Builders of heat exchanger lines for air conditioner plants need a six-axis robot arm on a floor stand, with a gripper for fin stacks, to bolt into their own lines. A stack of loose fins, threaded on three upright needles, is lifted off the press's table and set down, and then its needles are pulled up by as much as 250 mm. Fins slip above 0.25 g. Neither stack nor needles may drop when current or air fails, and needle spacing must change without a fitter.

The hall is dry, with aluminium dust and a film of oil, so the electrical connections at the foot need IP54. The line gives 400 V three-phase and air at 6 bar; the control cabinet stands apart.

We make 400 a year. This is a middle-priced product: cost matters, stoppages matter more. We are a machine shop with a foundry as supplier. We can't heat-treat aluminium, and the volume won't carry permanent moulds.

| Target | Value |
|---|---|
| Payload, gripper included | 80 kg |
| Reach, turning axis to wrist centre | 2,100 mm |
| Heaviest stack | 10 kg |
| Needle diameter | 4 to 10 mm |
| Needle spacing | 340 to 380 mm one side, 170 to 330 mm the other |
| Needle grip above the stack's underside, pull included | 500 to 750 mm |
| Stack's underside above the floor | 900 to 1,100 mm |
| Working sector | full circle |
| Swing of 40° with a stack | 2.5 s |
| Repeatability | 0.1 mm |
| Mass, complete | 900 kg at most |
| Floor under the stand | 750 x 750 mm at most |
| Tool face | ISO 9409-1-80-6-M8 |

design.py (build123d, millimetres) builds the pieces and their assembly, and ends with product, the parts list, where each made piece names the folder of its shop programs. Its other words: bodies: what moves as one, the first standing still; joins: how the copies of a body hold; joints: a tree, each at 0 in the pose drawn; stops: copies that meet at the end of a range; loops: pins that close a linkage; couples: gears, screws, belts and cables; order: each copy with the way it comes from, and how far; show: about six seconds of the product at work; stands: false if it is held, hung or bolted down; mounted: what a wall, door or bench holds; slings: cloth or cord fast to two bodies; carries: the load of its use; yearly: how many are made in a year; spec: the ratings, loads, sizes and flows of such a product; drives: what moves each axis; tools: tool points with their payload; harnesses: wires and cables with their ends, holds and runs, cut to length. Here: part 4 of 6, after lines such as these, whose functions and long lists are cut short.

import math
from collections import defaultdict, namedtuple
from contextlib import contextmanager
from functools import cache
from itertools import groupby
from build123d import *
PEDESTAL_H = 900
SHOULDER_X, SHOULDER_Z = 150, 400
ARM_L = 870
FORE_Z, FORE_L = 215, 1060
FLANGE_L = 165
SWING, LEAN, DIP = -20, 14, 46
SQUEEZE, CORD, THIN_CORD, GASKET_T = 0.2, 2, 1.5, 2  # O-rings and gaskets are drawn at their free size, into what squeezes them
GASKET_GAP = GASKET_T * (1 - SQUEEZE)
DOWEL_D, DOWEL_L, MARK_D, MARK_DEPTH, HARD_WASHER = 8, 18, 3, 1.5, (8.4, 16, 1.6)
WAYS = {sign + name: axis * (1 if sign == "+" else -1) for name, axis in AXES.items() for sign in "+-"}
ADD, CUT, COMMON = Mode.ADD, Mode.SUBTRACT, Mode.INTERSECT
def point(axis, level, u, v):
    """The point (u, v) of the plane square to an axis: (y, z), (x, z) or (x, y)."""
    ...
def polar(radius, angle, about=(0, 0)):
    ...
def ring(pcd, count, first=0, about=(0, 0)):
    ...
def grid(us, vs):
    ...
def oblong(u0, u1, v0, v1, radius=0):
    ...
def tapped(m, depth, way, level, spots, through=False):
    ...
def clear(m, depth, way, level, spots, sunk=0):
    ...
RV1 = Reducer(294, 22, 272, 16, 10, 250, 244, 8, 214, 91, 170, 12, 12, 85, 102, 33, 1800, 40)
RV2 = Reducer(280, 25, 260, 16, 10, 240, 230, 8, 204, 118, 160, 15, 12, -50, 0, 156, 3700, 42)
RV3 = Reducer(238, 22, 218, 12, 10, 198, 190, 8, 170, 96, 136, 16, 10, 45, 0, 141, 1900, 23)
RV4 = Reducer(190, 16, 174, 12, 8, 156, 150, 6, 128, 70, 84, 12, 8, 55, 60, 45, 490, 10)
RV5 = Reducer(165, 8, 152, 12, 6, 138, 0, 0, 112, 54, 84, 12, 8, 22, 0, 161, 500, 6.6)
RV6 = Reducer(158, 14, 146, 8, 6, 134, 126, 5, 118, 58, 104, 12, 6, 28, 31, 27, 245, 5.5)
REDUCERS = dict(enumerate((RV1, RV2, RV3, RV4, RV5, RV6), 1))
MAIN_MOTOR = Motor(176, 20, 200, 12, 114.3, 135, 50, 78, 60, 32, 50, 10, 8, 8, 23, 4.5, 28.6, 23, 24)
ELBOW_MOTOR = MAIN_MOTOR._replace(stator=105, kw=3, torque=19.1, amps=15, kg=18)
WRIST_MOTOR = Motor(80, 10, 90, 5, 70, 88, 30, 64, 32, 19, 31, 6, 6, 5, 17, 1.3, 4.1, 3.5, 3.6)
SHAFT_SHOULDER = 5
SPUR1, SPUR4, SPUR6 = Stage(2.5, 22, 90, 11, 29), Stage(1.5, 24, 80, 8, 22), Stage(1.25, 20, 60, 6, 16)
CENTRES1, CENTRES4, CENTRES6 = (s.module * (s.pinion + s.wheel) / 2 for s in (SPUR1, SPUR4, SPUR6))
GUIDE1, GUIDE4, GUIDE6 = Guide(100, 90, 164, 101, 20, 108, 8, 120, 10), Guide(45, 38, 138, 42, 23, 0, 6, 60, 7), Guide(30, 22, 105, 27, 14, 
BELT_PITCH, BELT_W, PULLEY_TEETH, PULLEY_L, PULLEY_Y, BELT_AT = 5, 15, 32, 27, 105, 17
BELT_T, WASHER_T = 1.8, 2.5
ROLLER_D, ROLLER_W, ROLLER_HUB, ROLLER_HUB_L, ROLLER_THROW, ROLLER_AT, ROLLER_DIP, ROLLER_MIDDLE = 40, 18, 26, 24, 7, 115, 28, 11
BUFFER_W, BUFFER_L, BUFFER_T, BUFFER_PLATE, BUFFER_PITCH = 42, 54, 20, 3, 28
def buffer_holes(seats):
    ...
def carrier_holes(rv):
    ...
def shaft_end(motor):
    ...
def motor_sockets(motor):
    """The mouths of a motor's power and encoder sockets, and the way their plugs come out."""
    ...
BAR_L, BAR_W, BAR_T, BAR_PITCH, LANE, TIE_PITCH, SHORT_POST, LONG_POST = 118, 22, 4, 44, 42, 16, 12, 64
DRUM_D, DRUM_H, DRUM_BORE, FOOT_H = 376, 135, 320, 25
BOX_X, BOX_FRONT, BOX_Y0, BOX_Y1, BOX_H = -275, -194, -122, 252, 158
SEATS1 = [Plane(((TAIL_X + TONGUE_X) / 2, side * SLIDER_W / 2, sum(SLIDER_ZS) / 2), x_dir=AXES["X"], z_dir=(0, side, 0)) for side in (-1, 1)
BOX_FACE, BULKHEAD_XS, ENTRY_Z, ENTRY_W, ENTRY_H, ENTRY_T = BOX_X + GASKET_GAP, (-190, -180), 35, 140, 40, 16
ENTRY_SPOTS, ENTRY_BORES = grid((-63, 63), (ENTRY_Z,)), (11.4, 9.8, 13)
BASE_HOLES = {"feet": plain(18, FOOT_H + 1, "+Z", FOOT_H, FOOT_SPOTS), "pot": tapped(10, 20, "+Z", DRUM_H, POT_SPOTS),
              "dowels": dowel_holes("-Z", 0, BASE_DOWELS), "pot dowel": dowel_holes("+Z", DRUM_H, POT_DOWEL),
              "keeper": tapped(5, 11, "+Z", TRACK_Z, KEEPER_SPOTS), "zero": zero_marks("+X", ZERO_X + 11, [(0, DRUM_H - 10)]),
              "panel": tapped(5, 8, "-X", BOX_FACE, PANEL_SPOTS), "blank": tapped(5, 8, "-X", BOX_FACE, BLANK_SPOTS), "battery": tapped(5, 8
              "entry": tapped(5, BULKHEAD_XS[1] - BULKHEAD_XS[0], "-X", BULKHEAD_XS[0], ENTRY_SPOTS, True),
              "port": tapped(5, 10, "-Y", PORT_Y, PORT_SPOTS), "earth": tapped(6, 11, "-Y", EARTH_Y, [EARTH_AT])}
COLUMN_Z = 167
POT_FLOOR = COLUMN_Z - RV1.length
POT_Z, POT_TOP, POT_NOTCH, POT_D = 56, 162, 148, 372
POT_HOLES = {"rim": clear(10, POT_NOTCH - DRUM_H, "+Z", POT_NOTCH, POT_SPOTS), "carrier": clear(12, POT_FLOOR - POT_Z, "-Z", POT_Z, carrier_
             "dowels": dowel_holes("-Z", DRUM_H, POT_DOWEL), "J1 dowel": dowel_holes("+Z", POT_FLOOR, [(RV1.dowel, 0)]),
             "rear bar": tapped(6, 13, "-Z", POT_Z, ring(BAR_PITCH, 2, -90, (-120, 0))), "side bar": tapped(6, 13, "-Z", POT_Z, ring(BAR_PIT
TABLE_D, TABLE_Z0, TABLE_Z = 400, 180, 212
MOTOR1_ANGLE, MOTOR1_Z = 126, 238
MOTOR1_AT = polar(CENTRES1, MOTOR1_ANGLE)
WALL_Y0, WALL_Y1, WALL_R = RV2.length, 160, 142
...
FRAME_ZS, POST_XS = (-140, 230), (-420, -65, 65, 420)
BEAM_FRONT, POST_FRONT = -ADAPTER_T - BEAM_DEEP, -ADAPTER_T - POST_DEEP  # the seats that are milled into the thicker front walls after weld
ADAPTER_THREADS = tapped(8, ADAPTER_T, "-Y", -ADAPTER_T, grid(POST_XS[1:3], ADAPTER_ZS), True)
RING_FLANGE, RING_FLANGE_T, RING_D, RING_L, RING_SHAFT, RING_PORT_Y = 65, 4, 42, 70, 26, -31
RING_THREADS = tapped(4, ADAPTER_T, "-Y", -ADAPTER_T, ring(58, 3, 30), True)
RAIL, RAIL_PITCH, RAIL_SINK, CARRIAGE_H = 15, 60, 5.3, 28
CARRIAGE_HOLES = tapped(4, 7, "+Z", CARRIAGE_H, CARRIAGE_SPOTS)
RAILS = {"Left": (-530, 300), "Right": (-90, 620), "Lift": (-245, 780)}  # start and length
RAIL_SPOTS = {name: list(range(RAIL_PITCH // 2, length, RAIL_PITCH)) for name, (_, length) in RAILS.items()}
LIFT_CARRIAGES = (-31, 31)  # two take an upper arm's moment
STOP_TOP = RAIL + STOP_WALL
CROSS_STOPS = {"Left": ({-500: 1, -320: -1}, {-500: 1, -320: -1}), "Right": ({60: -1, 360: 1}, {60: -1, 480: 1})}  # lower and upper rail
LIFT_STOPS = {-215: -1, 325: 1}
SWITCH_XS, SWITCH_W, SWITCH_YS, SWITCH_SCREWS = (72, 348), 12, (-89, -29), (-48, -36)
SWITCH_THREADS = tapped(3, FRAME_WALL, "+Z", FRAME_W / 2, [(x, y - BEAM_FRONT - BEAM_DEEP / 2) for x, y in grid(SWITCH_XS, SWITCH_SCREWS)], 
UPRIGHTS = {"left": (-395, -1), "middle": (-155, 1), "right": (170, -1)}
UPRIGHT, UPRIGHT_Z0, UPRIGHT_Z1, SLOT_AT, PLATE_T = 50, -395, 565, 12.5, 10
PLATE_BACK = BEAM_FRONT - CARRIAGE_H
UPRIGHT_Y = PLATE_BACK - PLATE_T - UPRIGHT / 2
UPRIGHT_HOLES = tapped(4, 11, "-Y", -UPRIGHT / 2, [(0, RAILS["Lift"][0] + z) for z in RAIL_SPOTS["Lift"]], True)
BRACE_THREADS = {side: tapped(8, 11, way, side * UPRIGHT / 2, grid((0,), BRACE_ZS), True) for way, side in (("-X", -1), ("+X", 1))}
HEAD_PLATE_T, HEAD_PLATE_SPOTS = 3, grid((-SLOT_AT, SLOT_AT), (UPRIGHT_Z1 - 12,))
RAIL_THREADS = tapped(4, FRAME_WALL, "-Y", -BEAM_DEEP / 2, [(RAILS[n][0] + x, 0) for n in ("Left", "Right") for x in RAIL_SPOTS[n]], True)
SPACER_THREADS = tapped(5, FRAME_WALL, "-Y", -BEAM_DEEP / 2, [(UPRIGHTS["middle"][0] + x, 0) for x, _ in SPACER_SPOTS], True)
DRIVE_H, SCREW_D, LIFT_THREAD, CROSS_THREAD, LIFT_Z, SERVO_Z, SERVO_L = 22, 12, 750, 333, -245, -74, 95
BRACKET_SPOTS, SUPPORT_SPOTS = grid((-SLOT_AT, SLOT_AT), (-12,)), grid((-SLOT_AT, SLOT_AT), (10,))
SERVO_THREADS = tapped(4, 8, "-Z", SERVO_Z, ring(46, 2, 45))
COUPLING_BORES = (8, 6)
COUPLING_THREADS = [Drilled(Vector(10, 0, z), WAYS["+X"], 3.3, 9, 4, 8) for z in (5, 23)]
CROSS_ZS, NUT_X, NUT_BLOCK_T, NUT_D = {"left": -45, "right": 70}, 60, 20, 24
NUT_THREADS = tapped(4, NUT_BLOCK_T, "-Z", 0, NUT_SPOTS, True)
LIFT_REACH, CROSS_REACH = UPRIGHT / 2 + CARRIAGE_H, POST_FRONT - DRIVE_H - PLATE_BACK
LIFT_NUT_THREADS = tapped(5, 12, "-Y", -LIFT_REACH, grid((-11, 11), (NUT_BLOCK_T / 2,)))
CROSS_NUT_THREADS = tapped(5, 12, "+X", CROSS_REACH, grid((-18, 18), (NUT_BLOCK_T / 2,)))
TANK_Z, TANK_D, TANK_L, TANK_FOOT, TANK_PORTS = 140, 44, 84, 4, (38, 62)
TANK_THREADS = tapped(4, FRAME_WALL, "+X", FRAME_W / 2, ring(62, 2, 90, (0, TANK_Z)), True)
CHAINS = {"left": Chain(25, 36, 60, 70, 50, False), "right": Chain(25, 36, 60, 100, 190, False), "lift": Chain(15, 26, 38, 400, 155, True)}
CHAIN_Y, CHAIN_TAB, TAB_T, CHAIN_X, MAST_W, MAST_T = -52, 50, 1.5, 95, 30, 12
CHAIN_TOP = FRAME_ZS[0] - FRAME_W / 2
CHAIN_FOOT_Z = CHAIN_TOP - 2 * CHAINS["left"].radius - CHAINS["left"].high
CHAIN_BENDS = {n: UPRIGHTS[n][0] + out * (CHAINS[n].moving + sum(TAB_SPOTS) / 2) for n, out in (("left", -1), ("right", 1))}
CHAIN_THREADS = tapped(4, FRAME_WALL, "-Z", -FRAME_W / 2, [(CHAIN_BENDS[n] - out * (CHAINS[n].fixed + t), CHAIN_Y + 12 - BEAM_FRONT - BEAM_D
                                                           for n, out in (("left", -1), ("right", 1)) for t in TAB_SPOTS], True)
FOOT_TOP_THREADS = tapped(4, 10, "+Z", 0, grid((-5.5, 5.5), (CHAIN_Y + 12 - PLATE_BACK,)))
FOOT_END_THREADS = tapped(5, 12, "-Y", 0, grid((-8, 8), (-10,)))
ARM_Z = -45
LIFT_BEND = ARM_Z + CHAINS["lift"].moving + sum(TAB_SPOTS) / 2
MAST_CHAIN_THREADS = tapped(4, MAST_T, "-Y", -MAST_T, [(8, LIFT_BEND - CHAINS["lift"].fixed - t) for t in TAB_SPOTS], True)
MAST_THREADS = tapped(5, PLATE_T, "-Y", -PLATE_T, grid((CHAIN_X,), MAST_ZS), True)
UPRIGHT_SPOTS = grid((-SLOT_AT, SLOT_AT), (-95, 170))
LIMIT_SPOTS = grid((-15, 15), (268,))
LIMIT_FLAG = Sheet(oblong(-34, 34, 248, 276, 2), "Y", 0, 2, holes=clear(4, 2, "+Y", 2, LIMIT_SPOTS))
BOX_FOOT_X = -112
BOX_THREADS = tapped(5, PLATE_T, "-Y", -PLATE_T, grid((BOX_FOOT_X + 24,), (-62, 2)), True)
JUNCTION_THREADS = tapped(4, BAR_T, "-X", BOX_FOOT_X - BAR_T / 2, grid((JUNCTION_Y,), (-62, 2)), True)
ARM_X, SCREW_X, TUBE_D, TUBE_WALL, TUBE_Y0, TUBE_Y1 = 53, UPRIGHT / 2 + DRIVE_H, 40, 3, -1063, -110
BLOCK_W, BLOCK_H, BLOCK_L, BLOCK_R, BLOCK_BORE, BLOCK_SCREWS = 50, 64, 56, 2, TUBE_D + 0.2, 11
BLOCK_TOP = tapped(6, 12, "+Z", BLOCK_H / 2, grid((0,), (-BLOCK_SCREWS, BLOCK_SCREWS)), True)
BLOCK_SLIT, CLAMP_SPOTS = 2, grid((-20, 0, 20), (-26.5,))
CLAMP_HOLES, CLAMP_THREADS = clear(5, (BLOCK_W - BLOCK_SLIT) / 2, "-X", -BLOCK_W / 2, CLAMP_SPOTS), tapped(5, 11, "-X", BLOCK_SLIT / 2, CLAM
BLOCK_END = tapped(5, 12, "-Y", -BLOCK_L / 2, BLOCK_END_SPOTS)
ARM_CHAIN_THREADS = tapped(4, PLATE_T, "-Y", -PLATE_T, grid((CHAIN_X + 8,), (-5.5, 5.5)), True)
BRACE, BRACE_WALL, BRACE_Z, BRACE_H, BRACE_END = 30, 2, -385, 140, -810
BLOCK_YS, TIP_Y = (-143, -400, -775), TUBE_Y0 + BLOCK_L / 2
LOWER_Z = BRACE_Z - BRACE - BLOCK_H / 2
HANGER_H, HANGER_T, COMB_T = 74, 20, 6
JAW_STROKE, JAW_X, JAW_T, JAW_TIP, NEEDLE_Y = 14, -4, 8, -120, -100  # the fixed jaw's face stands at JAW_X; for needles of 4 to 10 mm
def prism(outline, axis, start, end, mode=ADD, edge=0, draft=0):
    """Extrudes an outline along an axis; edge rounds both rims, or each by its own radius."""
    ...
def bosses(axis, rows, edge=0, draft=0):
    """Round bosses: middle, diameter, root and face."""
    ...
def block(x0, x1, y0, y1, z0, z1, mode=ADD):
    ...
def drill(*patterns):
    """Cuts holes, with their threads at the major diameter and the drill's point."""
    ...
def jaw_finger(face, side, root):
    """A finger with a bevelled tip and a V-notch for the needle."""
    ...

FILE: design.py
def make_needle_gripper():
    with BuildPart() as body:
        prism(oblong(-18, 18, -78, 24, 3), "Z", 0, 34, edge=(0, 2))
        jaw_finger(JAW_X, -1, -78)
        block(2 - JAW_STROKE, 16, -76, -66, 8, 24, CUT)
        block(JAW_X, 16, -78, -75, 12, 20, CUT)
        bosses("Y", [((0, 17), 10, 20, 36)])
        drill(clear(6, 34, "+Z", 34, grid((0,), (-BLOCK_SCREWS, BLOCK_SCREWS)), 24))
    return body.part


def make_jaw_valve():
    """With the jaw's switch, and a lamp for each."""
    with BuildPart() as valve:
        prism(oblong(-24, 14, -68, -22, 2), "Z", 34, 38)
        for y in (-32, -56):  # socket and silencer above
            block(-24, -18, y - 8, y + 8, 4, 34)
            bosses("X", [((y, 26), 5, -24, -25.5)], 1)
            bosses("Z", [((0, y), 10, 38, 42)])
    return valve.part


def make_needle_jaw():
    with BuildPart() as jaw:
        block(2, 16, -75.95, -66.05, 8.05, 23.95)
        block(JAW_X + JAW_STROKE, 16, -79, -75, 12.05, 19.95)
        jaw_finger(JAW_X + JAW_STROKE, 1, -78.1)
    return jaw.part


def seat(frame, origin, z, x):
    """A place within a frame, by its origin and the ways of its z and x."""
    return frame * Plane(origin, x_dir=WAYS.get(x, x), z_dir=WAYS.get(z, z)).location


def spot(frame, *p):
    return (frame * Pos(*p)).position


def heading(frame, way):
    return spot(frame, *WAYS.get(way, way)) - frame.position


FLOOR, BASE = Pos(0, 0, 0), Pos(0, 0, PEDESTAL_H)
COLUMN = BASE * Rot(0, 0, SWING)
ARM = COLUMN * Pos(SHOULDER_X, 0, SHOULDER_Z) * Rot(0, LEAN, 0)
ELBOW = ARM * Pos(0, 0, ARM_L) * Rot(0, DIP - LEAN, 0)
AIM = Plane(ELBOW).to_local_coords(ELBOW.position + WAYS["-Y"])
ROLL, BEND = math.degrees(math.atan2(-AIM.Y, AIM.Z)), math.degrees(math.acos(AIM.X))
FORE = ELBOW * Pos(0, 0, FORE_Z) * Rot(ROLL, 0, 0)
WRIST = FORE * Pos(FORE_L, 0, 0) * Rot(0, -BEND, 0)
TOOL = Pos(spot(WRIST, FLANGE_L, 0, 0))
SPRING = COLUMN * Pos(ANCHOR[0], SPRING_Y, ANCHOR[1]) * Rot(0, -math.degrees(math.atan2(CRANK_AT[1] - ANCHOR[1], CRANK_AT[0] - ANCHOR[0])), 0)
MOTOR_BRACKET = COLUMN * Pos(*MOTOR_BRACKET_AT) * Rot(0, 0, 90) * Pos(-DRESS_X, -DRESS_Y)
OUTWARD = (*polar(1, MOTOR1_ANGLE), 0)

MOTORS = {1: ("Main motor", MAIN_MOTOR, "column", seat(COLUMN, (*MOTOR1_AT, MOTOR1_Z), "-Z", OUTWARD)),
          2: ("Main motor", MAIN_MOTOR, "column", seat(COLUMN, (SHOULDER_X, WALL_Y1, SHOULDER_Z), "-Y", "-X")),
          3: ("Elbow motor", ELBOW_MOTOR, "elbow", seat(ELBOW, (0, MOTOR3_Y, 0), "-Y", "+Z")),
          4: ("Wrist motor", WRIST_MOTOR, "elbow", seat(ELBOW, (MOTOR4_X, *MOTOR4_AT), "+X", "+Z")),
          5: ("Wrist motor", WRIST_MOTOR, "forearm", seat(FORE, (MOTOR5_X, -MOTOR_SEAT, 0), "-Y", "+Z")),
          6: ("Wrist motor", WRIST_MOTOR, "forearm", seat(FORE, (MOTOR6_X, MOTOR_SEAT, 0), "+Y", "+Z"))}

# The assembly, step by step: where each copy stands, what it moves with, and how it goes in
PLACES, BODIES, JOINS, STEPS, NAMED = defaultdict(list), defaultdict(list), [], [[]], {}
SCREW_SIZES, RING_SIZES = set(), set()


def one(piece, body, place):
    PLACES[piece].append(place)
    BODIES[body].append(f"{piece}-{len(PLACES[piece])}")
    return BODIES[body][-1]


def moves(frame, way, travel):
    if isinstance(way, list):
        return {"path": [heading(frame, move) for move in way]}
    return {"from": heading(frame, way), "travel": travel} if way else {}


def put(copies, frame=FLOOR, way=None, travel=60):
    STEPS[-1].append({"put": [copies] if isinstance(copies, str) else list(copies), **moves(frame, way, travel)})
    return copies


@contextmanager
def aside(name, frame, way, travel=100):
    """What is built on the bench and then goes in as one."""
    STEPS.append([])
    yield
    steps = STEPS.pop()
    STEPS[-1] += [{"group": name, "steps": steps}, {"put": ["@" + name], **moves(frame, way, travel)}]


def join(kind, first, *others):
    JOINS.extend([first, other, kind] for other in others)


def on(frame, hole, lift=0):
    return frame * Plane(hole.at + hole.way * lift, z_dir=hole.way).location


def bolt(body, frame, holes, grip, length, way=None):
    """Cap screws of grade 12.9 into tapped holes, through grip of other pieces."""
    SCREW_SIZES.add((holes[0].tap, length))
    return put([one(f"Screw M{holes[0].tap}x{length}", body, on(frame, h, grip)) for h in holes], frame, way or tuple(holes[0].way), length + 2)


def bolt_on_washers(body, frame, holes, grip, length, travel):
    """M8 screws whose heads would sink into cast aluminium stand on hardened washers."""
    way = [tuple(holes[0].way * travel)]
    put([one("Hard washer", body, on(frame, h, grip)) for h in holes], frame, way)
    bolt(body, frame, holes, grip + HARD_WASHER[2], length, way)


def dowels(body, copy, frame, holes):
    for pin in put([one("Dowel", body, on(frame, h, -DOWEL_L / 2)) for h in holes], frame, tuple(holes[0].way), DOWEL_L):
        join("press", pin, copy)


def diamond_pins(body, copy, frame, holes, centre=(0, 0, 0), name="Diamond pin", length=DOWEL_L):
    """Each is pressed in with its relief toward the centre that it clocks about."""
    for h in holes:
        place = frame * Plane(h.at - h.way * length / 2, x_dir=(h.at - centre).cross(h.way).cross(h.way), z_dir=h.way).location
        join("press", put(one(name, body, place), frame, tuple(h.way), length), copy)


def plug(body, frame, holes):
    for hole in holes:
        put(one("Grease plug", body, on(frame, hole)), frame, tuple(hole.way), 14)


def o_ring(body, face, bore, cord, sense=1, way="+Z"):
    """An O-ring in its groove, on the one or the other side of a face."""
    RING_SIZES.add((bore, cord))
    put(one(f"O-ring {bore}x{cord}", body, face * Pos(0, 0, sense * cord * (1 - SQUEEZE) / 2)), face, way, 60)


def buffers(body, frame, seats):
    for s in seats:
        put(one("Stop buffer", body, frame * s.location), frame, tuple(s.z_dir), 10)
        bolt(body, frame, buffer_holes([s]), BUFFER_PLATE, 12, [tuple(s.z_dir * (BUFFER_T + 12))])


def motor(axis, turn=0):
    name, size, body, place = MOTORS[axis]
    copies = [one(f"{name} {part}", body, place) for part in ("frame", "stator", "brake", "encoder")]
    copies.append(one(f"{name} rotor", f"J{axis} rotor", place * Rot(0, 0, turn)))
    NAMED[f"J{axis} motor"], NAMED[f"J{axis} rotor"] = copies[0], copies[-1]
    put(copies)
    if axis < 5:
        o_ring(body, place, round(size.pilot), THIN_CORD)
    return place * Rot(0, 0, turn)


def end_screw(body, place, size, face):
    """The washer and screw that hold a hub on a keyed shaft."""
    put(one("Large end washer" if size is MAIN_MOTOR else "Small end washer", body, place * Pos(0, 0, face)), place, "+Z", 20)
    bolt(body, place, shaft_end(size), face + WASHER_T - size.shaft_l, 20 if size is MAIN_MOTOR else 16)


def motor_with_pinion(axis, p, turn):
    place = motor(axis, turn + 180 / p.stage.pinion)
    put(one(f"J{axis} pinion", f"J{axis} rotor", place), place, "+Z")
    end_screw(f"J{axis} rotor", place, p.motor, p.motor.shaft_l + 1)


def motor_with_sun(axis):
    place = motor(axis)
    put(one(f"J{axis} sun gear", f"J{axis} rotor", place), place, "+Z")
    bolt(f"J{axis} rotor", place, shaft_end(MAIN_MOTOR), 10, 25)


def pulley(body, place):
    NAMED[body + " pulley"] = put(one("Pulley", body, place * Pos(0, 0, SHAFT_SHOULDER)), place, "+Z", 40)
    end_screw(body, place, WRIST_MOTOR, SHAFT_SHOULDER + PULLEY_L)


def reducer(axis, fixed, case, moving, carrier, *more, way="+Z"):
    rv = REDUCERS[axis]
    if axis < 5:
        o_ring(fixed, case, rv.spigot + 4, CORD)
    elif axis == 5:  # the pinion's bore leaves no land for a ring under the J6 case, which is bedded in flange sealant
        o_ring(fixed, case * Pos(0, 0, rv.flange), rv.body, THIN_CORD, way=way)
    put([one(f"J{axis} reducer case", fixed, case), one(f"J{axis} reducer seal", fixed, case * Pos(0, 0, rv.length - 13)),
         one(f"J{axis} reducer carrier", moving, carrier), *more], case, way, 100)
    if rv.bore:
        o_ring(moving, carrier * Pos(0, 0, rv.length), rv.bore + 4, CORD, -1)


def bearing(name, outer, inner, place, way):
    return put([one(f"{name} outer ring", outer, place), one(f"{name} inner ring", inner, place)], place, way, 60)


def key(name, size, body, place):
    put(one(name, body, place * Pos(size.floor, 0, size.middle)), place, "+X", 10)


def wrist_shaft(piece, body, place):
    """A shaft with two bearings, whose outer rings slide in between a shoulder and a circlip."""
    shaft = put(one(piece, body, place))
    for z in (MITRE_BACK + SHAFT_BEARING[2], MITRE_BACK):
        join("press", bearing("Shaft bearing", "wrist", body, place * Pos(0, 0, z), "-Z")[1], shaft)
    key("Mitre key", MITRE_KEY, body, place)


def mitre_gear(body, place):
    put(one("Mitre gear", body, place), place, "-Z", 30)
    put(one("Mitre washer", body, place * Pos(0, 0, MITRE_NOSE - 1)), place, "-Z", 10)
    bolt(body, place, MITRE_END, 3, 12)


def tie_bar(name, body, frame, holes, post=None, way=None):
    high, screw = {None: (0, 16), "Short post": (SHORT_POST, 25), "Long post": (LONG_POST, 80)}[post]
    if post:
        put([one(post, body, on(frame, h)) for h in holes], frame, tuple(holes[0].way), 20)
    place = seat(frame, (holes[0].at + holes[1].at) / 2 + holes[0].way * high, tuple(holes[0].way), tuple(holes[1].at - holes[0].at))
    NAMED[name] = put(one("Tie bar", body, place), frame, way or tuple(holes[0].way), 20), place
    bolt(body, frame, holes, high + BAR_T, screw)


def build_pedestal():
    middle = Pos(TOP_X, 0, 0)
    corners = [middle * Pos(x, y, 0) for x, y in ring(LEG_PITCH * math.sqrt(2), 4, 135)]
    feet = put([one("Pedestal foot", "base", c) for c in corners])
    legs = put([one("Pedestal leg", "base", c * Pos(0, 0, SOLE_T)) for c in corners], FLOOR, "+Z")
    for z in BEAM_LEVELS:
        for k in range(4):
            side = middle * Rot(0, 0, 90 * k)
            join("weld", put(one("Pedestal beam" if k else "Duct beam", "base", side * Pos(-BEAM_AT, 0, z)), side, "-X", 100), legs[k], legs[(k + 1) % 4])
    join("weld", put(one("Pedestal top", "base", BASE), FLOOR, "+Z"), *legs)  # MIG fillet welds
    for foot, leg in zip(feet, legs):
        join("weld", foot, leg)
    dowels("base", "Pedestal top-1", BASE, TOP_DOWELS[:1])
    diamond_pins("base", "Pedestal top-1", BASE, TOP_DOWELS[1:], TOP_DOWELS[0].at)
    put(one("Cable duct", "base", Pos(DUCT_X, 0, 0)), FLOOR, "-X")
    for place in PLACES["Duct beam"]:
        bolt("base", place, BEAM_HOLES, DUCT_T, 8)


def build_j1():
    with aside("base and column", BASE, "+Z"):
        dowels("base", put(one("Base", "base", BASE)), BASE, BASE_HOLES["pot dowel"])
        through_drum = [(90, 0, 0), (0, 0, 140)]
        put(one("Entry frame", "base", BASE), BASE, through_drum)
        bolt("base", BASE, tapped(5, 10, "+X", BULKHEAD_XS[1], ENTRY_SPOTS), ENTRY_T, 25, through_drum)
        pot = put(one("Reducer pot", "base", BASE), BASE, "+Z", 100)
        bolt("base", BASE, BASE_HOLES["pot"], POT_NOTCH - DRUM_H, 30)
        diamond_pins("base", pot, BASE, POT_HOLES["J1 dowel"])
        with aside("J1 stop", BASE, "+Z", 60):
            put(one("Stop slider", "J1 stop", BASE))
            buffers("J1 stop", BASE, SEATS1)
        put(one("Stop keeper", "base", BASE), BASE, "+Z", 20)
        bolt("base", BASE, BASE_HOLES["keeper"], COVER_T, 12)
        with aside("column with reducer", BASE, "+Z", 110):
            put(one("Column", "column", COLUMN))
            join("press", put(one("J1 tube seal", "column", seat(COLUMN, (0, 0, TABLE_Z), "-Z", "+X")), COLUMN, "-Z", 60), "Column-1")
            top = (0, 0, COLUMN_Z)
            reducer(1, "column", seat(COLUMN, top, "-Z", "+X"), "base", seat(BASE, top, "-Z", "+X"), one("J1 centre gear", "J1 gear", seat(COLUMN, top, "-Z", OUTWARD)))
            bolt("column", COLUMN, COLUMN_HOLES["J1"], RV1.flange, 35)
        bolt("base", seat(BASE, top, "-Z", "+X"), carrier_holes(RV1), POT_FLOOR - POT_Z - 5, 35)
        join("press", put(one("J1 guide tube", "base", BASE * Pos(0, 0, POT_Z)), BASE, "-Z", 230), pot)
        for name in ("rear bar", "side bar"):
            tie_bar(name, "base", BASE, POT_HOLES[name], "Short post")
    for hole in TOP_HOLES:  # with J1 turned to free each bolt for a long bit
        way = [(0, 0, 54), (0, math.copysign(200, hole.at.Y), 0)]
        put(one("Base washer", "base", on(BASE, hole, FOOT_H)), BASE, way)
        bolt("base", BASE, [hole], FOOT_H + 3, 50, way)
    plug("column", COLUMN, COLUMN_HOLES["grease"])
    with aside("J1 drive", COLUMN, [(0, 0, 66), (-200, 0, 0)]):
        motor_with_pinion(1, PINION1, 0)
    for hole in COLUMN_HOLES["motor 1"]:
        bolt("column", COLUMN, [hole], MAIN_MOTOR.flange, 40)
    tie_bar("table bar", "column", COLUMN, COLUMN_HOLES["bar"])


def build_j2():
    carrier = seat(ARM, (0, WALL_Y0, 0), "-Y", (CRANK[0], 0, CRANK[1]))
    buffers("column", COLUMN, SEATS2)
    reducer(2, "column", seat(COLUMN, (SHOULDER_X, WALL_Y0, SHOULDER_Z), "-Y", "+X"), "lower arm", carrier)
    bolt("column", COLUMN, COLUMN_HOLES["J2"], RV2.flange, 45)
    with aside("J2 drive", COLUMN, "+Y"):
        motor_with_sun(2)
    bolt("column", COLUMN, COLUMN_HOLES["motor 2"], MAIN_MOTOR.flange, 40)
    with aside("lower arm", ARM, "-Y", 120):
        diamond_pins("lower arm", put(one("Lower arm", "lower arm", ARM)), ARM, ARM_HOLES["J2 dowel"])
        diamond_pins("lower arm", "Lower arm-1", ARM, ARM_HOLES["J3 dowel"], (0, 0, ARM_L))
    bolt("lower arm", carrier, carrier_holes(RV2), -HUB_FACE - 12, 40, [(0, 0, 250)])
    put(one("Hub cover", "lower arm", ARM), ARM, [(0, -40, 0), (-20, 0, 0), (0, -160, 0)])
    bolt("lower arm", ARM, ARM_HOLES["hub cover"], HUB_COVER_T, 10)
    tie_bar("arch bar", "lower arm", ARM, ARM_HOLES["lower bar"], "Long post", [(0, -2, 0), (0, 0, -110), (0, -80, 0)])
    with aside("gas spring", SPRING, [(-5, 0, 0), (0, 0, 60), (-40, 0, 40)]):  # pinned empty, and then charged through the head's window
        head = put(one("Spring head", "spring barrel", SPRING))
        for way, y in (("+Y", -SPRING_HEAD_W / 2), ("-Y", SPRING_HEAD_W / 2)):
            place = seat(SPRING, (0, y, 0), way, "+X")
            join("press", put(one("Spring bush", "spring barrel", place), place, "-Z", 40), head)
        put([one("Gas spring barrel", "spring barrel", SPRING), one("Gas spring rod", "spring rod", SPRING)], SPRING, "+X", 50)
        put(one("Barrel screw", "spring barrel", on(SPRING, SPRING_HEAD_HOLES[0], 0.95)), SPRING, "-Z", 12)
    for body, frame, (x, z), holes in (("column", COLUMN, ANCHOR, COLUMN_HOLES), ("lower arm", ARM, CRANK, ARM_HOLES)):
        put(one("Spring pin", body, seat(frame, (x, PIN_FACE, z), "+Y", "+X")), frame, "-Y", PIN_L + 10)
        bolt(body, frame, holes["pin flange"], PIN_FLANGE_T - 5, 12)
    for place in (COLUMN, MOTOR_BRACKET):
        put(one("Dress bracket", "column", place), COLUMN, "+Z", 20)
    bolt("column", COLUMN, COLUMN_HOLES["dress"], BAR_T, 16)


def build_elbow():
    carrier = seat(ARM, (0, SEAT3_Y, ARM_L), "-Y", "+X")
    with aside("elbow", ELBOW, "+Y"):
        put(one("Elbow housing", "elbow", ELBOW))
        plug("elbow", ELBOW, ELBOW_HOLES["grease"])
        buffers("elbow", ELBOW, SEATS3)
        reducer(3, "elbow", seat(ELBOW, (0, SEAT3_Y, 0), "-Y", "+X"), "lower arm", carrier)
        bolt("elbow", ELBOW, ELBOW_HOLES["J3"], RV3.flange, 40)
        with aside("J3 drive", ELBOW, "+Y"):
            motor_with_sun(3)
        bolt("elbow", ELBOW, ELBOW_HOLES["motor 3"], ELBOW_MOTOR.flange, 40)
        join("press", put(one("J4 tube seal", "elbow", seat(ELBOW, (SEAL4_X, *J4_AT), "+X", "+Y")), ELBOW, "+X", 110), "Elbow housing-1")
        case = seat(ELBOW, (SEAT4_X, *J4_AT), "+X", "+Y")
        reducer(4, "elbow", case, "forearm", seat(FORE, (SEAT4_X, 0, 0), "+X", "+Y"), one("J4 centre gear", "J4 gear", case))
        bolt("elbow", ELBOW, ELBOW_HOLES["J4"], RV4.flange, 30)
        with aside("J4 drive", ELBOW, "-X", 50):
            motor_with_pinion(4, PINION4, 0)
        bolt("elbow", ELBOW, ELBOW_HOLES["motor 4"], WRIST_MOTOR.flange, 20)
    bolt("lower arm", carrier, carrier_holes(RV3), HEAD_Y - HEAD_FACE - 11, 40)
    tie_bar("scoop bar", "lower arm", ARM, ARM_HOLES["upper bar"], "Short post", [(0, -2, 0), (0, 0, 80), (0, -90, 0)])
    put(one("Head cover", "lower arm", seat(ARM, (0, HEAD_FACE - HEAD_COVER_H, ARM_L), "+Y", "+X")), ARM, "-Y", 100)
    bolt("lower arm", ARM, ARM_HOLES["cover"], HEAD_COVER_T, 10)
    tie_bar("elbow bar", "elbow", ELBOW, ELBOW_HOLES["bar"], "Short post")
    tie_bar("tub bar", "elbow", ELBOW, ELBOW_HOLES["tub bar"], "Long post")
    put(one("Valve bracket", "elbow", ELBOW), ELBOW, "+Z", 80)
    bolt("elbow", ELBOW, ELBOW_HOLES["bracket"], BAR_T, 16)
    put(one("Valve unit", "elbow", ELBOW), ELBOW, "+Z")
    bolt("elbow", ELBOW, VALVE_THREADS, 6, 10)
    put(one("Bus coupler", "elbow", ELBOW), ELBOW, "+Y")
    bolt("elbow", ELBOW, COUPLER_THREADS, 6, 10)


def build_forearm():
    with aside("forearm tube", FORE, "+X", 130):
        diamond_pins("forearm", put(one("Forearm tube", "forearm", FORE)), FORE, TUBE_HOLES["J4 dowel"])
        join("press", put(one("J4 guide tube", "forearm", seat(FORE, (TUBE_SEAT + GUIDE4.seat_l, 0, 0), "-X", "+Y")), FORE, "-X"), "Forearm tube-1")
    bolt_on_washers("forearm", seat(FORE, (SEAT4_X, 0, 0), "+X", "+Y"), carrier_holes(RV4), TUBE_WEB - TUBE_SEAT, 35, 230)
    dowels("forearm", "Forearm tube-1", FORE, TUBE_HOLES["neck dowel"])
    put(one("Neck ring", "forearm", seat(FORE, (TUBE_X1 - 6, 0, 0), "+X", "+Y")), FORE, "+X", 20)
    put(one("Fork", "forearm", FORE), FORE, "+X")
    plug("forearm", FORE, FORK_DRAINS)
    bolt_on_washers("forearm", FORE, TUBE_HOLES["fork"], NECK_WEB - TUBE_X1, 40, 320)


def build_wrist():
    flange = seat(TOOL, (0, 0, 0), "-Y", "+X")
    carrier, mouth = flange * Pos(0, 0, SEAT6_X - FLANGE_L), flange * Pos(0, 0, -7 - GUIDE6.length)
    with aside("wrist body", WRIST, "+X", 200):
        body = put(one("Wrist body", "wrist", WRIST))
        plug("wrist", WRIST, WRIST_HOLES["grease"])
        diamond_pins("wrist", body, WRIST, WRIST_HOLES["J5 dowel"])
        join("press", put(one("J6 tube seal", "wrist", seat(WRIST, (59, 0, 0), "+X", "+Y")), WRIST, "+X", 40), body)
        shaft = seat(WRIST, (0, CENTRES6, 0), "+X", "+Y")
        with aside("J6 pinion shaft", WRIST, "+X", 90):
            wrist_shaft("J6 pinion shaft", "J6 pinion", shaft)
            mitre_gear("J6 pinion", shaft)
        put(one("Circlip", "wrist", shaft * Pos(0, 0, CLIP_X)), WRIST, "+X", 40)
        case = seat(WRIST, (SEAT6_X, 0, 0), "+X", "+Y")
        reducer(6, "wrist", case, "tool", carrier, one("J6 centre gear", "J6 gear", case * Rot(0, 0, 180 / SPUR6.wheel)))
        bolt("wrist", WRIST, WRIST_HOLES["J6"], RV6.flange, 25)
        with aside("tool flange", flange, "+Z", 110):
            diamond_pins("tool", put(one("Tool flange", "tool", flange)), flange, FLANGE_HOLES["J6 dowel"])
            join("press", put(one("J6 guide tube", "tool", mouth * Pos(0, 0, GUIDE6.length) * Rot(180, 0, 0)), flange, "-Z", 30), "Tool flange-1")
        bolt("tool", carrier, carrier_holes(RV6), FLANGE_T - 7, 25)
        join("press", put(one("Slip ring stem", "wrist", seat(WRIST, (0, 0, 0), "+X", "+Y")), WRIST, "+X", STEM_XS[2] - STEM_XS[0]), body)
        put(one("Cable funnel", "wrist", WRIST), WRIST, "-X", 110)
        bolt("wrist", WRIST, WRIST_HOLES["funnel"], FUNNEL_GRIP, 16, [(-110, 0, 0)])
    outside = SEAT5_Y - RV5.flange
    carrier, shaft = seat(WRIST, (0, outside, 0), "+Y", "+X"), seat(FORE, (FORE_L, -MOTOR_SEAT, 0), "-Y", "+X")
    diamond_pins("forearm", "Fork-1", FORE, FORK_HOLES["J5 dowels"], (FORE_L, 0, 0), "Case dowel", CASE_DOWEL[1])
    reducer(5, "forearm", seat(FORE, (FORE_L, outside, 0), "+Y", "+X"), "wrist", carrier, one("J5 input shaft", "J5 input", shaft), way="-Z")
    bolt("forearm", FORE, FORK_HOLES["J5"], RV5.flange, 20)
    bolt("wrist", WRIST, WRIST_HOLES["J5"], RV5.length - 9, 60)
    pulley("J5 input", shaft)
    trunnion, shaft = seat(WRIST, (0, 0, 0), "+Y", "+X"), seat(WRIST, (0, CENTRES6, 0), "+Y", "+X") * Rot(0, 0, 180 / MITRE_TEETH)
    with aside("trunnion", WRIST, "+Y", 100):
        put(one("Trunnion", "wrist", trunnion))
        outer, inner = bearing("Support bearing", "forearm", "wrist", trunnion * Pos(0, 0, TINE_IN), "-Z")
        join("press", inner, "Trunnion-1")
        join("press", outer, "Fork-1")  # the floating side of J5: a push fit, and the balls keep the ring in place
        put(one("Bearing spacer", "wrist", trunnion * Pos(0, 0, TINE_IN - SLEEVES["Bearing spacer"][2])), trunnion, "-Z", 20)
        join("press", put(one("Hub seal", "wrist", seat(WRIST, (0, SEAL_STOP, 0), "-Y", "+X")), WRIST, "-Y", 20), "Trunnion-1")
        with aside("cross shaft", WRIST, "+Y", 70):
            wrist_shaft("Cross shaft", "J6 cross shaft", shaft)
            key("Pulley key", PULLEY_KEY, "J6 cross shaft", shaft)
        put(one("Circlip", "wrist", shaft * Pos(0, 0, CLIP_X)), WRIST, "+Y", 40)
        mitre_gear("J6 cross shaft", shaft)
        o_ring("wrist", seat(WRIST, (0, CASING_Y, 0), "-Y", "+X"), TRUNNION_PILOT, THIN_CORD)
    bolt("wrist", WRIST, WRIST_HOLES["trunnion"], TRUNNION_HEAD - CASING_Y, 30)
    pulley("J6 cross shaft", shaft * Pos(0, 0, MOTOR_SEAT - CENTRES6))
    for axis, (way, side, x) in enumerate(WRIST_MOTORS, 5):
        with aside(f"J{axis} drive", FORE, [(0, -side * 44, 0), (0, 0, 150)]):
            pulley(f"J{axis} rotor", motor(axis))
        bolt("forearm", MOTORS[axis][3], tapped(5, 10, "-Z", 0, ring(WRIST_MOTOR.pcd, 4, 45)), WRIST_MOTOR.flange, 20)
        belt = one(f"J{axis} belt", "forearm", seat(FORE, (x, side * (PULLEY_Y + BELT_AT), 0), "+Y", "+X"))
        STEPS[-1].append({"put": [belt], "in_place": "wound"})  # the endless belt slides on slack, together with one pulley
        roller = seat(FORE, point("Y", side * ROLLER_SEAT, *ROLLER_SPOT), way, "+X")
        _, NAMED[f"J{axis} roller"] = put([one("Tensioner hub", "forearm", roller), one("Tensioner roller", f"J{axis} roller", roller * Pos(0, 0, ROLLER_MIDDLE - ROLLER_W / 2))], FORE, way, 40)
        bolt("forearm", FORE, FORK_HOLES["roller " + way], ROLLER_HUB_L, 35)


def slot_nuts(body, places):
    put([one("Slot nut", body, p) for p in places], TOOL, "+Z", UPRIGHT_Z1 - UPRIGHT_Z0)


def linear_guide(kind, fixed, moving, frame, holes, length, carriages, stops, way):
    """A rail with all its screws; the carriages then slide on from its end, and the stops shut them in."""
    start, rail_l = RAILS[kind]
    threads = dict(zip((start + x for x in RAIL_SPOTS[kind]), holes))
    rail = seat(frame, holes[0].at, "-Y", tuple(holes[1].at - holes[0].at)) * Pos(-min(threads), 0, 0)
    put(one(kind + " rail", fixed, rail * Pos(start, 0, 0)), rail, "+Z", 20)
    bolt(fixed, frame, [h for x, h in threads.items() if x not in stops], RAIL - RAIL_SINK, length)
    for x in carriages:
        put(one(kind + " carriage", moving, rail * Pos(x, 0, 0)), rail, way, abs(start + rail_l * (way == "+X") - x) + 40)
    for x, sense in stops.items():
        put(one("Rail stop", fixed, seat(rail, (x, 0, 0), "+Z", (sense, 0, 0))), rail, "+Z", 20)
        bolt(fixed, frame, [threads[x]], STOP_TOP, 25)
    return [rail * Pos(x, 0, 0) for x in carriages]


def screw_drive(name, kind, fixed, moving, place, nut_at, way):
    """A ball screw with its bracket, servo, nut block and end support."""
    rotor, thread, nut = name + " screw", LIFT_THREAD if kind == "Lift" else CROSS_THREAD, place * Pos(0, 0, nut_at)
    with aside(name + " drive", place, "+X", 40):
        put(one("Drive bracket", fixed, place))
        NAMED[rotor], NAMED[name + " nut"] = put([one(f"{kind} screw", rotor, place), one(f"{kind} nut", moving, nut)], place, "+Z")
        put(one("Lock nut", rotor, place * Pos(0, 0, -28.05)), place, "-Z")
        coupling, servo = place * Pos(0, 0, -61), place * Pos(0, 0, SERVO_Z)
        put(one("Coupling", rotor, coupling), place, "-Z")
        NAMED[name + " servo"], NAMED[name + " rotor"] = put([one("Slide servo", fixed, servo), one("Slide servo rotor", rotor, servo)], place, "-Z")
        NAMED[name + " socket"] = servo * Pos(0, 0, -SERVO_L - 10)
        put([one("Coupling screw", rotor, on(coupling, h, bore / 2 - 4)) for h, bore in zip(COUPLING_THREADS, COUPLING_BORES)], place, "+X", 20)
        bolt(fixed, place, SERVO_THREADS, 5, 12)
        put(one(f"{kind} nut block", moving, nut * Rot(0, 0, way)), place, "+Z", thread + 20 - nut_at)
        bolt(moving, nut, NUT_THREADS, 8, 20)
        put(one("Screw support", fixed, place * Pos(0, 0, thread)), place, "+Z", 30)
    for hole in tapped(5, 8, "+X", -DRIVE_H, BRACKET_SPOTS + [(y, z + thread) for y, z in SUPPORT_SPOTS]):
        bolt(fixed, place, [hole], 2 * DRIVE_H - 5.5, 45, [(53, 0, 0)])
    return nut * Rot(0, 0, way)


def tube_block(body, place, way, travel):
    return put(one("Tube block", body, place), TOOL, way, travel)


def clamp(body, place, holder, tube):
    bolt(body, place, CLAMP_THREADS, (BLOCK_W + BLOCK_SLIT) / 2, 35)
    join("clamp", holder, tube)


def plugged_tube(name, piece, body, place, travel):
    with aside(f"{name} {piece.lower()}", TOOL, "-Y", travel):
        tube = put(one(piece, body, place))
        for y, way in ((TUBE_Y0, "+Y"), (TUBE_Y1, "-Y")):
            mouth = seat(place, (0, y, 0), way, "+X")
            join("press", put(one("Tube plug", body, mouth), mouth, "-Z", 20), tube)
    return tube

def build_upright(name, body):
    x, side = UPRIGHTS[name]
    lift, here = name + " arm", TOOL * Pos(x, 0, 0)
    middle, back = here * Pos(0, UPRIGHT_Y, 0), here * Pos(0, PLATE_BACK, 0)
    drive_side, arm_side = ("+X", "-X") if side < 0 else ("-X", "+X")
    with aside(name + " upright", TOOL, "-Y", 40):
        NAMED[name + " upright"] = put(one("Upright", body, middle))
        slot_nuts(body, [seat(middle, (u, UPRIGHT / 2, z), "+Y", "+Z") for u, z in UPRIGHT_SPOTS[::2]]
                  + [seat(middle, (-side * UPRIGHT / 2, y, LIFT_Z + z), drive_side, "+Z") for y, z in BRACKET_SPOTS])
        slot_nuts(body, [seat(middle, (u, UPRIGHT / 2, z), "+Y", "+Z") for u, z in UPRIGHT_SPOTS[1::2]]
                  + [seat(middle, (-side * UPRIGHT / 2, y, LIFT_Z + LIFT_THREAD + z), drive_side, "+Z") for y, z in SUPPORT_SPOTS])
        carriages = linear_guide("Lift", body, lift, middle, UPRIGHT_HOLES, 20, [ARM_Z + z for z in LIFT_CARRIAGES], LIFT_STOPS, "+X")
        if name != "left":
            slot_nuts(body, [seat(middle, (u, -UPRIGHT / 2, z), "-Y", "+Z") for u, z in HEAD_PLATE_SPOTS])
            put(one("Head plate", body, middle * Pos(0, -UPRIGHT / 2, 0)), TOOL, "-Y", 30)
            bolt(body, middle, tapped(5, 8, "-Y", -UPRIGHT / 2, HEAD_PLATE_SPOTS), HEAD_PLATE_T, 10)
    for hole in tapped(5, 8, "+Y", UPRIGHT / 2, UPRIGHT_SPOTS):
        bolt(body, middle, [hole], PLATE_T, 16, [(0, 24, 0), (-25, 0, 0)] if name == "middle" and hole.at.X > 0 else None)
    nut = screw_drive(lift, "Lift", body, lift, seat(middle, (-side * SCREW_X, 0, LIFT_Z), "+Z", drive_side), ARM_Z - NUT_BLOCK_T / 2 - LIFT_Z, 0 if side < 0 else 180)
    plate = middle * Pos(0, -LIFT_REACH, ARM_Z) * Rot(0, 0 if side < 0 else 180, 0)
    NAMED[lift + " plate"] = put(one("Arm plate", lift, plate), TOOL, "-Y", 20)
    for carriage in carriages:
        bolt(lift, carriage, CARRIAGE_HOLES, PLATE_T, 16)
    bolt(lift, nut, LIFT_NUT_THREADS, PLATE_T, 20)
    upper = here * Pos(side * ARM_X, 0, ARM_Z)
    root, tip = upper * Pos(0, UPRIGHT_Y - LIFT_REACH + BLOCK_L / 2, 0) * Rot(0, 90 + 90 * side, 0), upper * Pos(0, TIP_Y, 0)
    holder = tube_block(lift, root, "+Z", 80)
    bolt(lift, root, BLOCK_END, PLATE_T, 20)
    tube = NAMED[name + " tube"] = plugged_tube(name, "Upper tube", lift, upper, 100)
    clamp(lift, root, holder, tube)
    clamp(lift, tip, tube_block(lift, tip, "-Y", 70), tube)
    top = tip * Pos(0, 0, BLOCK_H / 2)
    unit = [one("Needle gripper", lift, top), one("Jaw valve", lift, top), one("Needle jaw", name + " jaw", top)]
    NAMED[name + " gripper"], NAMED[name + " valve"], NAMED[name + " jaw"] = put(unit, TOOL, "+Z", 20)
    bolt(lift, tip, BLOCK_TOP, 10, 20)
    put(one("Stack feeler", lift, tip * Pos(0, -BLOCK_L / 2, 0)), TOOL, "-Y", 20)
    bolt(lift, tip, BLOCK_END[::2], 2, 10)
    lower = here * Pos(side * (UPRIGHT + BRACE) / 2, 0, 0)
    with aside(name + " lower arm", TOOL, arm_side, 30):
        beam = put(one("Brace beam", body, lower * Pos(0, 0, BRACE_Z - BRACE / 2)))
        post = put(one("Brace post", body, lower * Pos(0, UPRIGHT_Y, 0) * Rot(0, 0, 90 - 90 * side)), TOOL, "+Z")
        join("weld", post, beam)  # MIG
        join("weld", put(one("Brace strut", body, lower * Pos(2 * BRACE_WALL - BRACE / 2, 0, 0)), TOOL, "-X"), beam, post)
        holders = []
        for y in BLOCK_YS:
            place = lower * Pos(0, y, LOWER_Z)
            holders.append((place, tube_block(body, place, "-Z", 20)))
            bolt(body, place, BLOCK_TOP, BRACE_WALL, 12, [(0, 0, 42)])
        tube = plugged_tube(name, "Lower tube", body, lower * Pos(0, 0, LOWER_Z), 720)
        for place, holder in holders:
            clamp(body, place, holder, tube)
        tip = lower * Pos(0, TIP_Y, LOWER_Z)
        upturned = tip * Rot(0, 180, 0)
        clamp(body, upturned, tube_block(body, upturned, "-Y", 70), tube)
        put(one("Hanger", body, tip * Pos(0, 0, -BLOCK_H / 2)), TOOL, "-Z", 20)
        comb = tip * Pos(0, 0, -(BLOCK_H + COMB_T) / 2 - HANGER_H) * Rot(0, 90 + 90 * side, 0)  # turned over where the arms are on the other side
        put(one("Comb", body, comb * Pos(0, 0, COMB_T / 2)), TOOL, "-Z", 20)
        bolt(body, upturned, BLOCK_TOP, HANGER_H + COMB_T, 90)
    bolt(body, middle, BRACE_THREADS[side], BRACE_WALL, 12, [(side * 42, 0, 0)])
    if name != "middle":
        mast = back * Pos(CHAIN_X, -PLATE_T, 0)
        NAMED[name + " mast"] = put(one("Chain mast", body, mast), TOOL, "+X", 20)
        bolt(body, back, MAST_THREADS, MAST_T - 5.5, 16)
        chain = CHAINS["lift"]
        NAMED[lift + " chain"] = put(one("Lift chain", body, seat(mast, (0, -MAST_T - chain.high / 2 - chain.radius, LIFT_BEND), "-X", "+Z")), TOOL, "+X", 32)
        bolt(body, mast, MAST_CHAIN_THREADS, TAB_T, 10)
        bolt(lift, plate, ARM_CHAIN_THREADS, TAB_T, 10)


def build_gripper():
    put(one("Centring bush", "tool", seat(TOOL, (0, 7, 0), "-Y", "+X")), TOOL, "-Y", 20)
    dowels("tool", "Tool flange-1", seat(TOOL, (0, 0, 0), "-Y", "+X"), FLANGE_HOLES["dowel"])
    put(one("Adapter plate", "tool", TOOL), TOOL, "-Y", 30)
    bolt("tool", seat(TOOL, (0, 0, 0), "-Y", "+X"), FLANGE_HOLES["tool"], ADAPTER_T, 30)
    put([one("Slip ring housing", "tool", TOOL), one("Slip ring shaft", "wrist", PLACES["Slip ring stem"][0])], TOOL, "-Y", 30)
    bolt("tool", TOOL, RING_THREADS, RING_FLANGE_T, 12)
    beams = [TOOL * Pos(0, BEAM_FRONT + BEAM_DEEP / 2, z) for z in FRAME_ZS]
    with aside("gripper frame", TOOL, "-Y", 40):
        low = put(one("Frame beam", "tool", beams[0]))
        posts = put([one("Frame post", "tool", TOOL * Pos(x, POST_FRONT + POST_DEEP / 2, 0)) for x in POST_XS], TOOL, "+Z")
        join("weld", low, *posts)  # MIG
        join("weld", put(one("Frame beam", "tool", beams[1]), TOOL, "+Z"), *posts)
    bolt("tool", TOOL, ADAPTER_THREADS, FRAME_WALL, 20, [(0, -48, 0)])
    put(one("Air reservoir", "tool", PLACES["Frame post"][2]), TOOL, "+X", 20)
    bolt("tool", PLACES["Frame post"][2], TANK_THREADS, TANK_FOOT, 10)
    for name, out in (("left", -1), ("right", 1)):
        x, body, rail = UPRIGHTS[name][0], name + " upright", name.title()
        start, length = RAILS[rail]
        holes, carriages = [h for h in RAIL_THREADS if start < h.at.X < start + length], []
        for beam, stops in zip(beams, CROSS_STOPS[rail]):
            carriages += linear_guide(rail, "tool", body, beam, holes, 16, [x], stops, "+X" if out > 0 else "-X")
        shoulder = POST_XS[2] + 12
        nut = screw_drive(body, "Cross", "tool", body, seat(TOOL, (out * shoulder, POST_FRONT - DRIVE_H, CROSS_ZS[name]), (out, 0, 0), "-Y"),
                          out * (x + NUT_X) - shoulder - NUT_BLOCK_T / 2, 0)
        back = TOOL * Pos(x, PLATE_BACK, 0)
        with aside(name + " plate", TOOL, "-Y", 50):
            NAMED[name + " plate"] = put(one("Back plate", body, back))
            if out > 0:
                put(one("Limit flag", body, back), TOOL, "+Y", 20)
                bolt(body, back, tapped(4, PLATE_T, "+Y", 0, LIMIT_SPOTS), LIMIT_FLAG.end, 10)
            else:
                join("glue", put(one("Wiring duct", body, back), TOOL, "+Y", 20), NAMED[name + " plate"])
        for carriage in carriages:
            bolt(body, carriage, CARRIAGE_HOLES, PLATE_T - 5, 10)
        bolt(body, nut, CROSS_NUT_THREADS, PLATE_T - 5.5, 12)
        foot = back * Pos(0, 0, CHAIN_FOOT_Z)
        NAMED[name + " foot"] = put(one("Chain foot", body, foot), TOOL, "+Y", 20)
        bolt(body, foot, FOOT_END_THREADS, PLATE_T - 5.5, 12)
        place = seat(TOOL, (CHAIN_BENDS[name], CHAIN_Y, (CHAIN_TOP + CHAIN_FOOT_Z) / 2), (0, -out, 0), (out, 0, 0))
        NAMED[body + " chain"] = put(one(rail + " chain", "tool", place), TOOL, "+Y", 70)
        bolt("tool", beams[0], [h for h in CHAIN_THREADS if h.at.X * out > 0], TAB_T, 8)
        bolt(body, foot, FOOT_TOP_THREADS, TAB_T, 10)
        build_upright(name, body)
    put([one("Limit switch", "tool", TOOL * Pos(x, 0, FRAME_ZS[1] + FRAME_W / 2)) for x in SWITCH_XS], TOOL, "+Z", 20)
    bolt("tool", beams[1], SWITCH_THREADS, SWITCH_W, 20)
    x = UPRIGHTS["middle"][0]
    back = TOOL * Pos(x, PLATE_BACK, 0)
    put([one("Spacer block", "tool", TOOL * Pos(x, BEAM_FRONT, z)) for z in FRAME_ZS], TOOL, "-Y", 40)
    put(one("Middle plate", "tool", back), TOOL, "-Y", 20)
    for beam in beams:
        bolt("tool", beam, SPACER_THREADS, CARRIAGE_H + PLATE_T - 5.5, 40)
    build_upright("middle", "tool")
    with aside("junction box", TOOL, [(0, -12, 0), (0, 0, 720)]):
        put(one("Box bracket", "tool", back))
        put(one("Junction box", "tool", back * Pos(BOX_FOOT_X - BAR_T / 2, 0, 0)), TOOL, "-X", 20)
        bolt("tool", back, JUNCTION_THREADS, 6, 10)
    bolt("tool", back, BOX_THREADS, BAR_T, 12)


def close_covers():
    grip = GASKET_GAP + PANEL_T
    put(one("Box gasket", "base", BASE), BASE, "-X", 20)
    with aside("connector plate", BASE, "-X"):
        put(one("Connector plate", "base", BASE))
        for y in SOCKET_YS:
            place = seat(BASE, (BOX_X - PANEL_T, y, SOCKET_Z), "-X", "+Y")
            put([one(f"Connector {part}", "base", place) for part in ("housing", "insert", "hood")], BASE, "-X", 40)
        bolt("base", BASE, PANEL_THREADS, 4, 8)
    bolt("base", BASE, BASE_HOLES["panel"], grip, 12)
    put(one("Blank plate", "base", BASE), BASE, "-X", 20)
    bolt("base", BASE, BASE_HOLES["blank"], grip, 12)
    with aside("battery cover", BASE, "-X"):
        put(one("Battery cover", "base", BASE))
        put([one("Board spacer", "base", on(BASE, h)) for h in BOARD_THREADS], BASE, "+X", 10)
        put(one("Battery board", "base", seat(BASE, (BOX_X + BOARD_POST, *BOARD_AT), "+X", "+Y")), BASE, "+X", 20)
        bolt("base", BASE, BOARD_THREADS, BOARD_POST + BOARD_T, 12)
    bolt("base", BASE, BASE_HOLES["battery"], grip, 12)
    put(one("Port cover", "base", BASE), BASE, "-Y", 20)
    bolt("base", BASE, BASE_HOLES["port"], COVER_T, 10)
    put(one("Side cover", "elbow", ELBOW), ELBOW, "-Y", 10)
    bolt("elbow", ELBOW, ELBOW_HOLES["cover"], COVER_T, 12)
    put(one("Hood gasket", "forearm", FORE), FORE, "+Z", 40)
    put(one("Motor hood", "forearm", FORE), FORE, "+Z", 40)
    for hole in FORK_HOLES["hatch"]:
        bolt("forearm", FORE, [hole], GASKET_GAP + HOOD_WALL, 16)
    for way, side, holes in (("-Y", -1, "near cover"), ("+Y", 1, "far cover")):
        put(one("Tine gasket", "forearm", seat(FORE, (0, side * (TINE_OUT - GASKET_T), 0), way, "+X")), FORE, way, 10)
        put(one("Tine cover", "forearm", seat(FORE, (0, side * TINE_OUT, 0), way, "+X")), FORE, way, 10)
        bolt("forearm", FORE, FORK_HOLES[holes], GASKET_GAP + COVER_T, 12)


def close_crotch():
    for piece in ("Crotch gasket", "Crotch cover"):
        put(one(piece, "forearm", FORE), FORE, [(20, 0, 0), (0, 0, -200)])
    bolt("forearm", FORE, FORK_HOLES["crotch"], GASKET_GAP + COVER_T, 12)
    join("snap", put(one("Grommet", "forearm", seat(FORE, (CROTCH_X, 0, 0), "+X", "+Y")), FORE, "+X", 20), "Crotch cover-1")


# Supply, all from the controller's cabinet, whose emergency stop drops the amplifiers' contactors, the brakes and the tool's 48 V:
#   X1, 400 V: J1 and J2 motors, 23 A each, with their 24 V brakes, 1.2 A, by the column power harness
#   X2, 400 V: J3 motor, 15 A, and J4 to J6, 3.5 A each, with their 24 V brakes, by the arm power harness
#   X3, 5 V: six serial encoders, 0.15 A each, which also report the windings' heat; 3.6 V back-up from the battery board
#   tool supply: 48 V 10 A, 24 V 1 A, CAN and air at 6 bar to the valve unit; from there the wrist line to the slip ring and on to the junction box,
#   which feeds five slide servos with their own drivers, 2 A each behind a 4 A fuse, whose brakes fall in without the 48 V;
#   it makes the 24 V for the jaws' valves and switches, and for the two limit switches in series
#   air: the thin wrist hose only tops up the reservoir, in 1.5 s; the three jaws open from that in 0.1 s, with 5 bar left, and vent at their own valves
#   earth: a core to each motor's frame, and a lead of its own to a bare seat on the base
#   mains failure: the cabinet's energy store of 4 kJ keeps X1 to X3 up for 1.25 s, until the arm has slowed and its brakes may fall in
# What the hollow axes twist is fine-stranded PTFE wire, loose in its sleeve, with the data in thin screened pairs.
HARNESSES = []
PHASES, TORSION_WIRE, DATA_PAIR = (("U", "brown"), ("V", "black"), ("W", "grey")), "mm2 PTFE flex", ("0.14 screened twisted pair robot cable", 2.2)
BASE_SOCKETS = {1: ("heavy-duty 24", 40), 2: ("heavy-duty 24", 16), 3: ("heavy-duty 42", 10)}  # and the amps of their contacts
CONDUIT, CONDUIT_D, SLEEVE = "grey conduit 23", 31, "sleeve"
LANES = {"tool": -1, "power": 0, "encoder": 1}


def harness(name):
    HARNESSES.append({"name": name, "after": STEPS[-1][-1]["put"][0], "ends": {}, "holds": {}, "runs": [], "wires": [], "cables": []})


def end(name, copy, by, frame, at, out, leaves=None, **more):
    HARNESSES[-1]["ends"][name] = {**({"on": copy} if copy else {}), "by": by, "at": spot(frame, *at), "out": heading(frame, out),
                                   **({"exit": heading(frame, leaves)} if leaves else {}), **more}


def tie(name, copy, frame, at, face, along, bundle):
    """A cable tie that holds a bundle on a face of a piece."""
    way = Vector(WAYS.get(along, along)).normalized()
    slant = way.dot(WAYS[face])
    middle = Vector(*at) + (WAYS[face] - way * slant).normalized() * (bundle / 2 + 6 * abs(slant))
    HARNESSES[-1]["holds"][name] = {"tie": copy, "at": spot(frame, *middle), "along": heading(frame, tuple(way))}


def on_bar(name, lane, bundle, along="+Y"):
    tie(name, *NAMED[name], (lane * LANE, 0, BAR_T), "+Z", along, bundle)


def on_mount(name, copy, body, frame, at, face, along, bundle):
    place = seat(frame, at, face, along)
    mount = put(one("Tie mount", body, place), place, "+Z", 8)
    join("glue", mount, copy)
    tie(name, mount, place, (0, 0, MOUNT_H), "+Z", "+X", bundle)
    HARNESSES[-1]["after"] = mount


def breakout(name, frame, at, along, **more):
    HARNESSES[-1]["holds"][name] = {"at": spot(frame, *at), "along": heading(frame, along), **more}


def run(start, length, stop, frame=FLOOR, *points, **more):
    HARNESSES[-1]["runs"].append({"via": [start, length, *[spot(frame, *p) for p in points], stop], **more})


def wires(start, first, stop, second, *leads):
    """Leads of (net, size and colour, amps) between pins that count on from first and second."""
    HARNESSES[-1]["wires"] += [[net, f"{start}.{first + k}", f"{stop}.{second + k}", size, amps] for k, (net, size, amps) in enumerate(leads)]


def cable(kind, d, start, stop, **more):
    HARNESSES[-1]["cables"].append({"kind": kind, "d": d, "from": start, "to": stop, **more})


def cored(kind, d, start, first, stop, *leads, second=1):
    """The same as one cable, with cores of (net, colour, amps)."""
    cable(f"{len(leads)}x{kind}", d, start, stop, cores=[[net, str(first + k), str(second + k), colour, amps] for k, (net, colour, amps) in enumerate(leads)])


def base_socket(k):
    end(f"X{k}", f"Connector housing-{k}", BASE_SOCKETS[k][0], BASE, (BOX_X - PANEL_T + 22, SOCKET_YS[k - 1], SOCKET_Z), "+X",
        drawn=f"Connector insert-{k}", amps=BASE_SOCKETS[k][1], keyed="coding pins")
    breakout("entry", BASE, (BULKHEAD_XS[1] + ENTRY_T / 2, (k - 2) * LANE, ENTRY_Z), "+X", by="Entry frame-1")


def motor_plug(axis, socket, leaves=None):
    name, size, _, place = MOTORS[axis]
    mouths, way = motor_sockets(size)
    end(f"J{axis}", f"{name} frame-{sum(MOTORS[k][0] == name for k in range(1, axis + 1))}", f"M{size.socket} 6", place, mouths[socket], way, leaves,
        keyed="coded insert and sleeve marker", **({"after": f"J{axis} belt-1"} if axis > 4 else {}))


def motor_power(axis, source, first, mm2, socket, leaves=None):
    motor_plug(axis, socket, leaves)
    phase = f"{mm2} {TORSION_WIRE} 600 V "
    wires(source, first, f"J{axis}", 1, *[(f"{net}{axis}", phase + colour, MOTORS[axis][1].amps) for net, colour in PHASES], ("PE", phase + "green-yellow", 0),
          *[(f"BRAKE{axis}{pole}", f"0.5 {TORSION_WIRE} 600 V {colour}", 1.2 if axis < 4 else 0.5) for pole, colour in (("+", "red"), ("-", "blue"))])


def motor_encoder(axis, first, socket):
    motor_plug(axis, socket, "+Z" if axis < 4 else None)
    data = (f"DATA{axis}+", "white", 0.02), (f"DATA{axis}-", "blue", 0.02)
    supply = ("+5V", "red", 0.15), ("0V", "black", 0.15), (f"BAT{axis}", "orange", 0.001), ("GND", "grey", 0.001)
    if axis < 5:
        cored("0.14 screened robot cable", 4.8, "X3", first, f"J{axis}", *data, *supply)
    else:
        cored(*DATA_PAIR, "X3", first, f"J{axis}", *data)
        wires("X3", first + 2, f"J{axis}", 3, *[(net, f"0.25 {TORSION_WIRE} {colour}", amps) for net, colour, amps in supply])


def to_column_motors(source, x, z, bundle, lengths):
    tie("motor bracket", "Dress bracket-2", MOTOR_BRACKET, (DRESS_X, DRESS_Y + BAR_T / 2, z), "+Y", "+X", bundle)
    run(source, lengths[0], "motor bracket", COLUMN, (-50, 0, 24), (x, 18, 70), (x, 20, 215), (14 + x / 2, 85, z + 6), cover=SLEEVE)
    run("motor bracket", lengths[1], "J1", COLUMN, (-30, 270, z - 10), (-130, 262, 305), cover=SLEEVE)
    run("motor bracket", lengths[2], "J2", cover=SLEEVE)


def up_the_arm(name, start, low, rise, bundle, lengths):
    """From the base through J1, round J2, inside the lower arm and round J3 to the elbow's tie bar."""
    lane = LANES[name]
    z = DRESS_LANES[lane + 1]
    on_bar("table bar", lane, CONDUIT_D if name == "tool" else bundle)
    tie("dress bracket", "Dress bracket-1", COLUMN, (DRESS_X, DRESS_Y - BAR_T / 2, z), "-Y", (1, -0.3, 0.3 if lane >= 0 else 0.1), CONDUIT_D)
    on_bar("arch bar", -lane, CONDUIT_D, (0, 1, -0.35))
    on_bar("scoop bar", lane, CONDUIT_D, (0, 1, 0.4))
    on_bar("elbow bar", lane, CONDUIT_D, (-0.35, 1, -0.4))
    run(start, lengths[0], "table bar", COLUMN, low, (rise, -6, 70), (rise, -4, 225), cover=SLEEVE)
    run("table bar", lengths[1], "dress bracket", cover=CONDUIT if name == "tool" else SLEEVE)
    run("dress bracket", lengths[2], "arch bar", cover=CONDUIT)
    run("arch bar", lengths[3], "scoop bar", ARM, (-18, -144 + 33 * lane, 500), cover=CONDUIT)
    run("scoop bar", lengths[4], "elbow bar", cover=CONDUIT)


def through_j4(name, start, bundle, lengths, *points):
    lane = LANES[name]
    on_bar("tub bar", lane, bundle)
    tie("fork", "Fork-1", FORE, (FORK_BRIDGE[0], lane * FORK_LANE, FORK_BRIDGE[1]), "+Z", "+X", bundle)
    run(start, lengths[0], "tub bar", ELBOW, *points, cover=SLEEVE)
    run("fork", lengths[1], "tub bar", ELBOW, (370, 10 * lane, FORE_Z), (230, 10 * lane, FORE_Z), cover=SLEEVE)
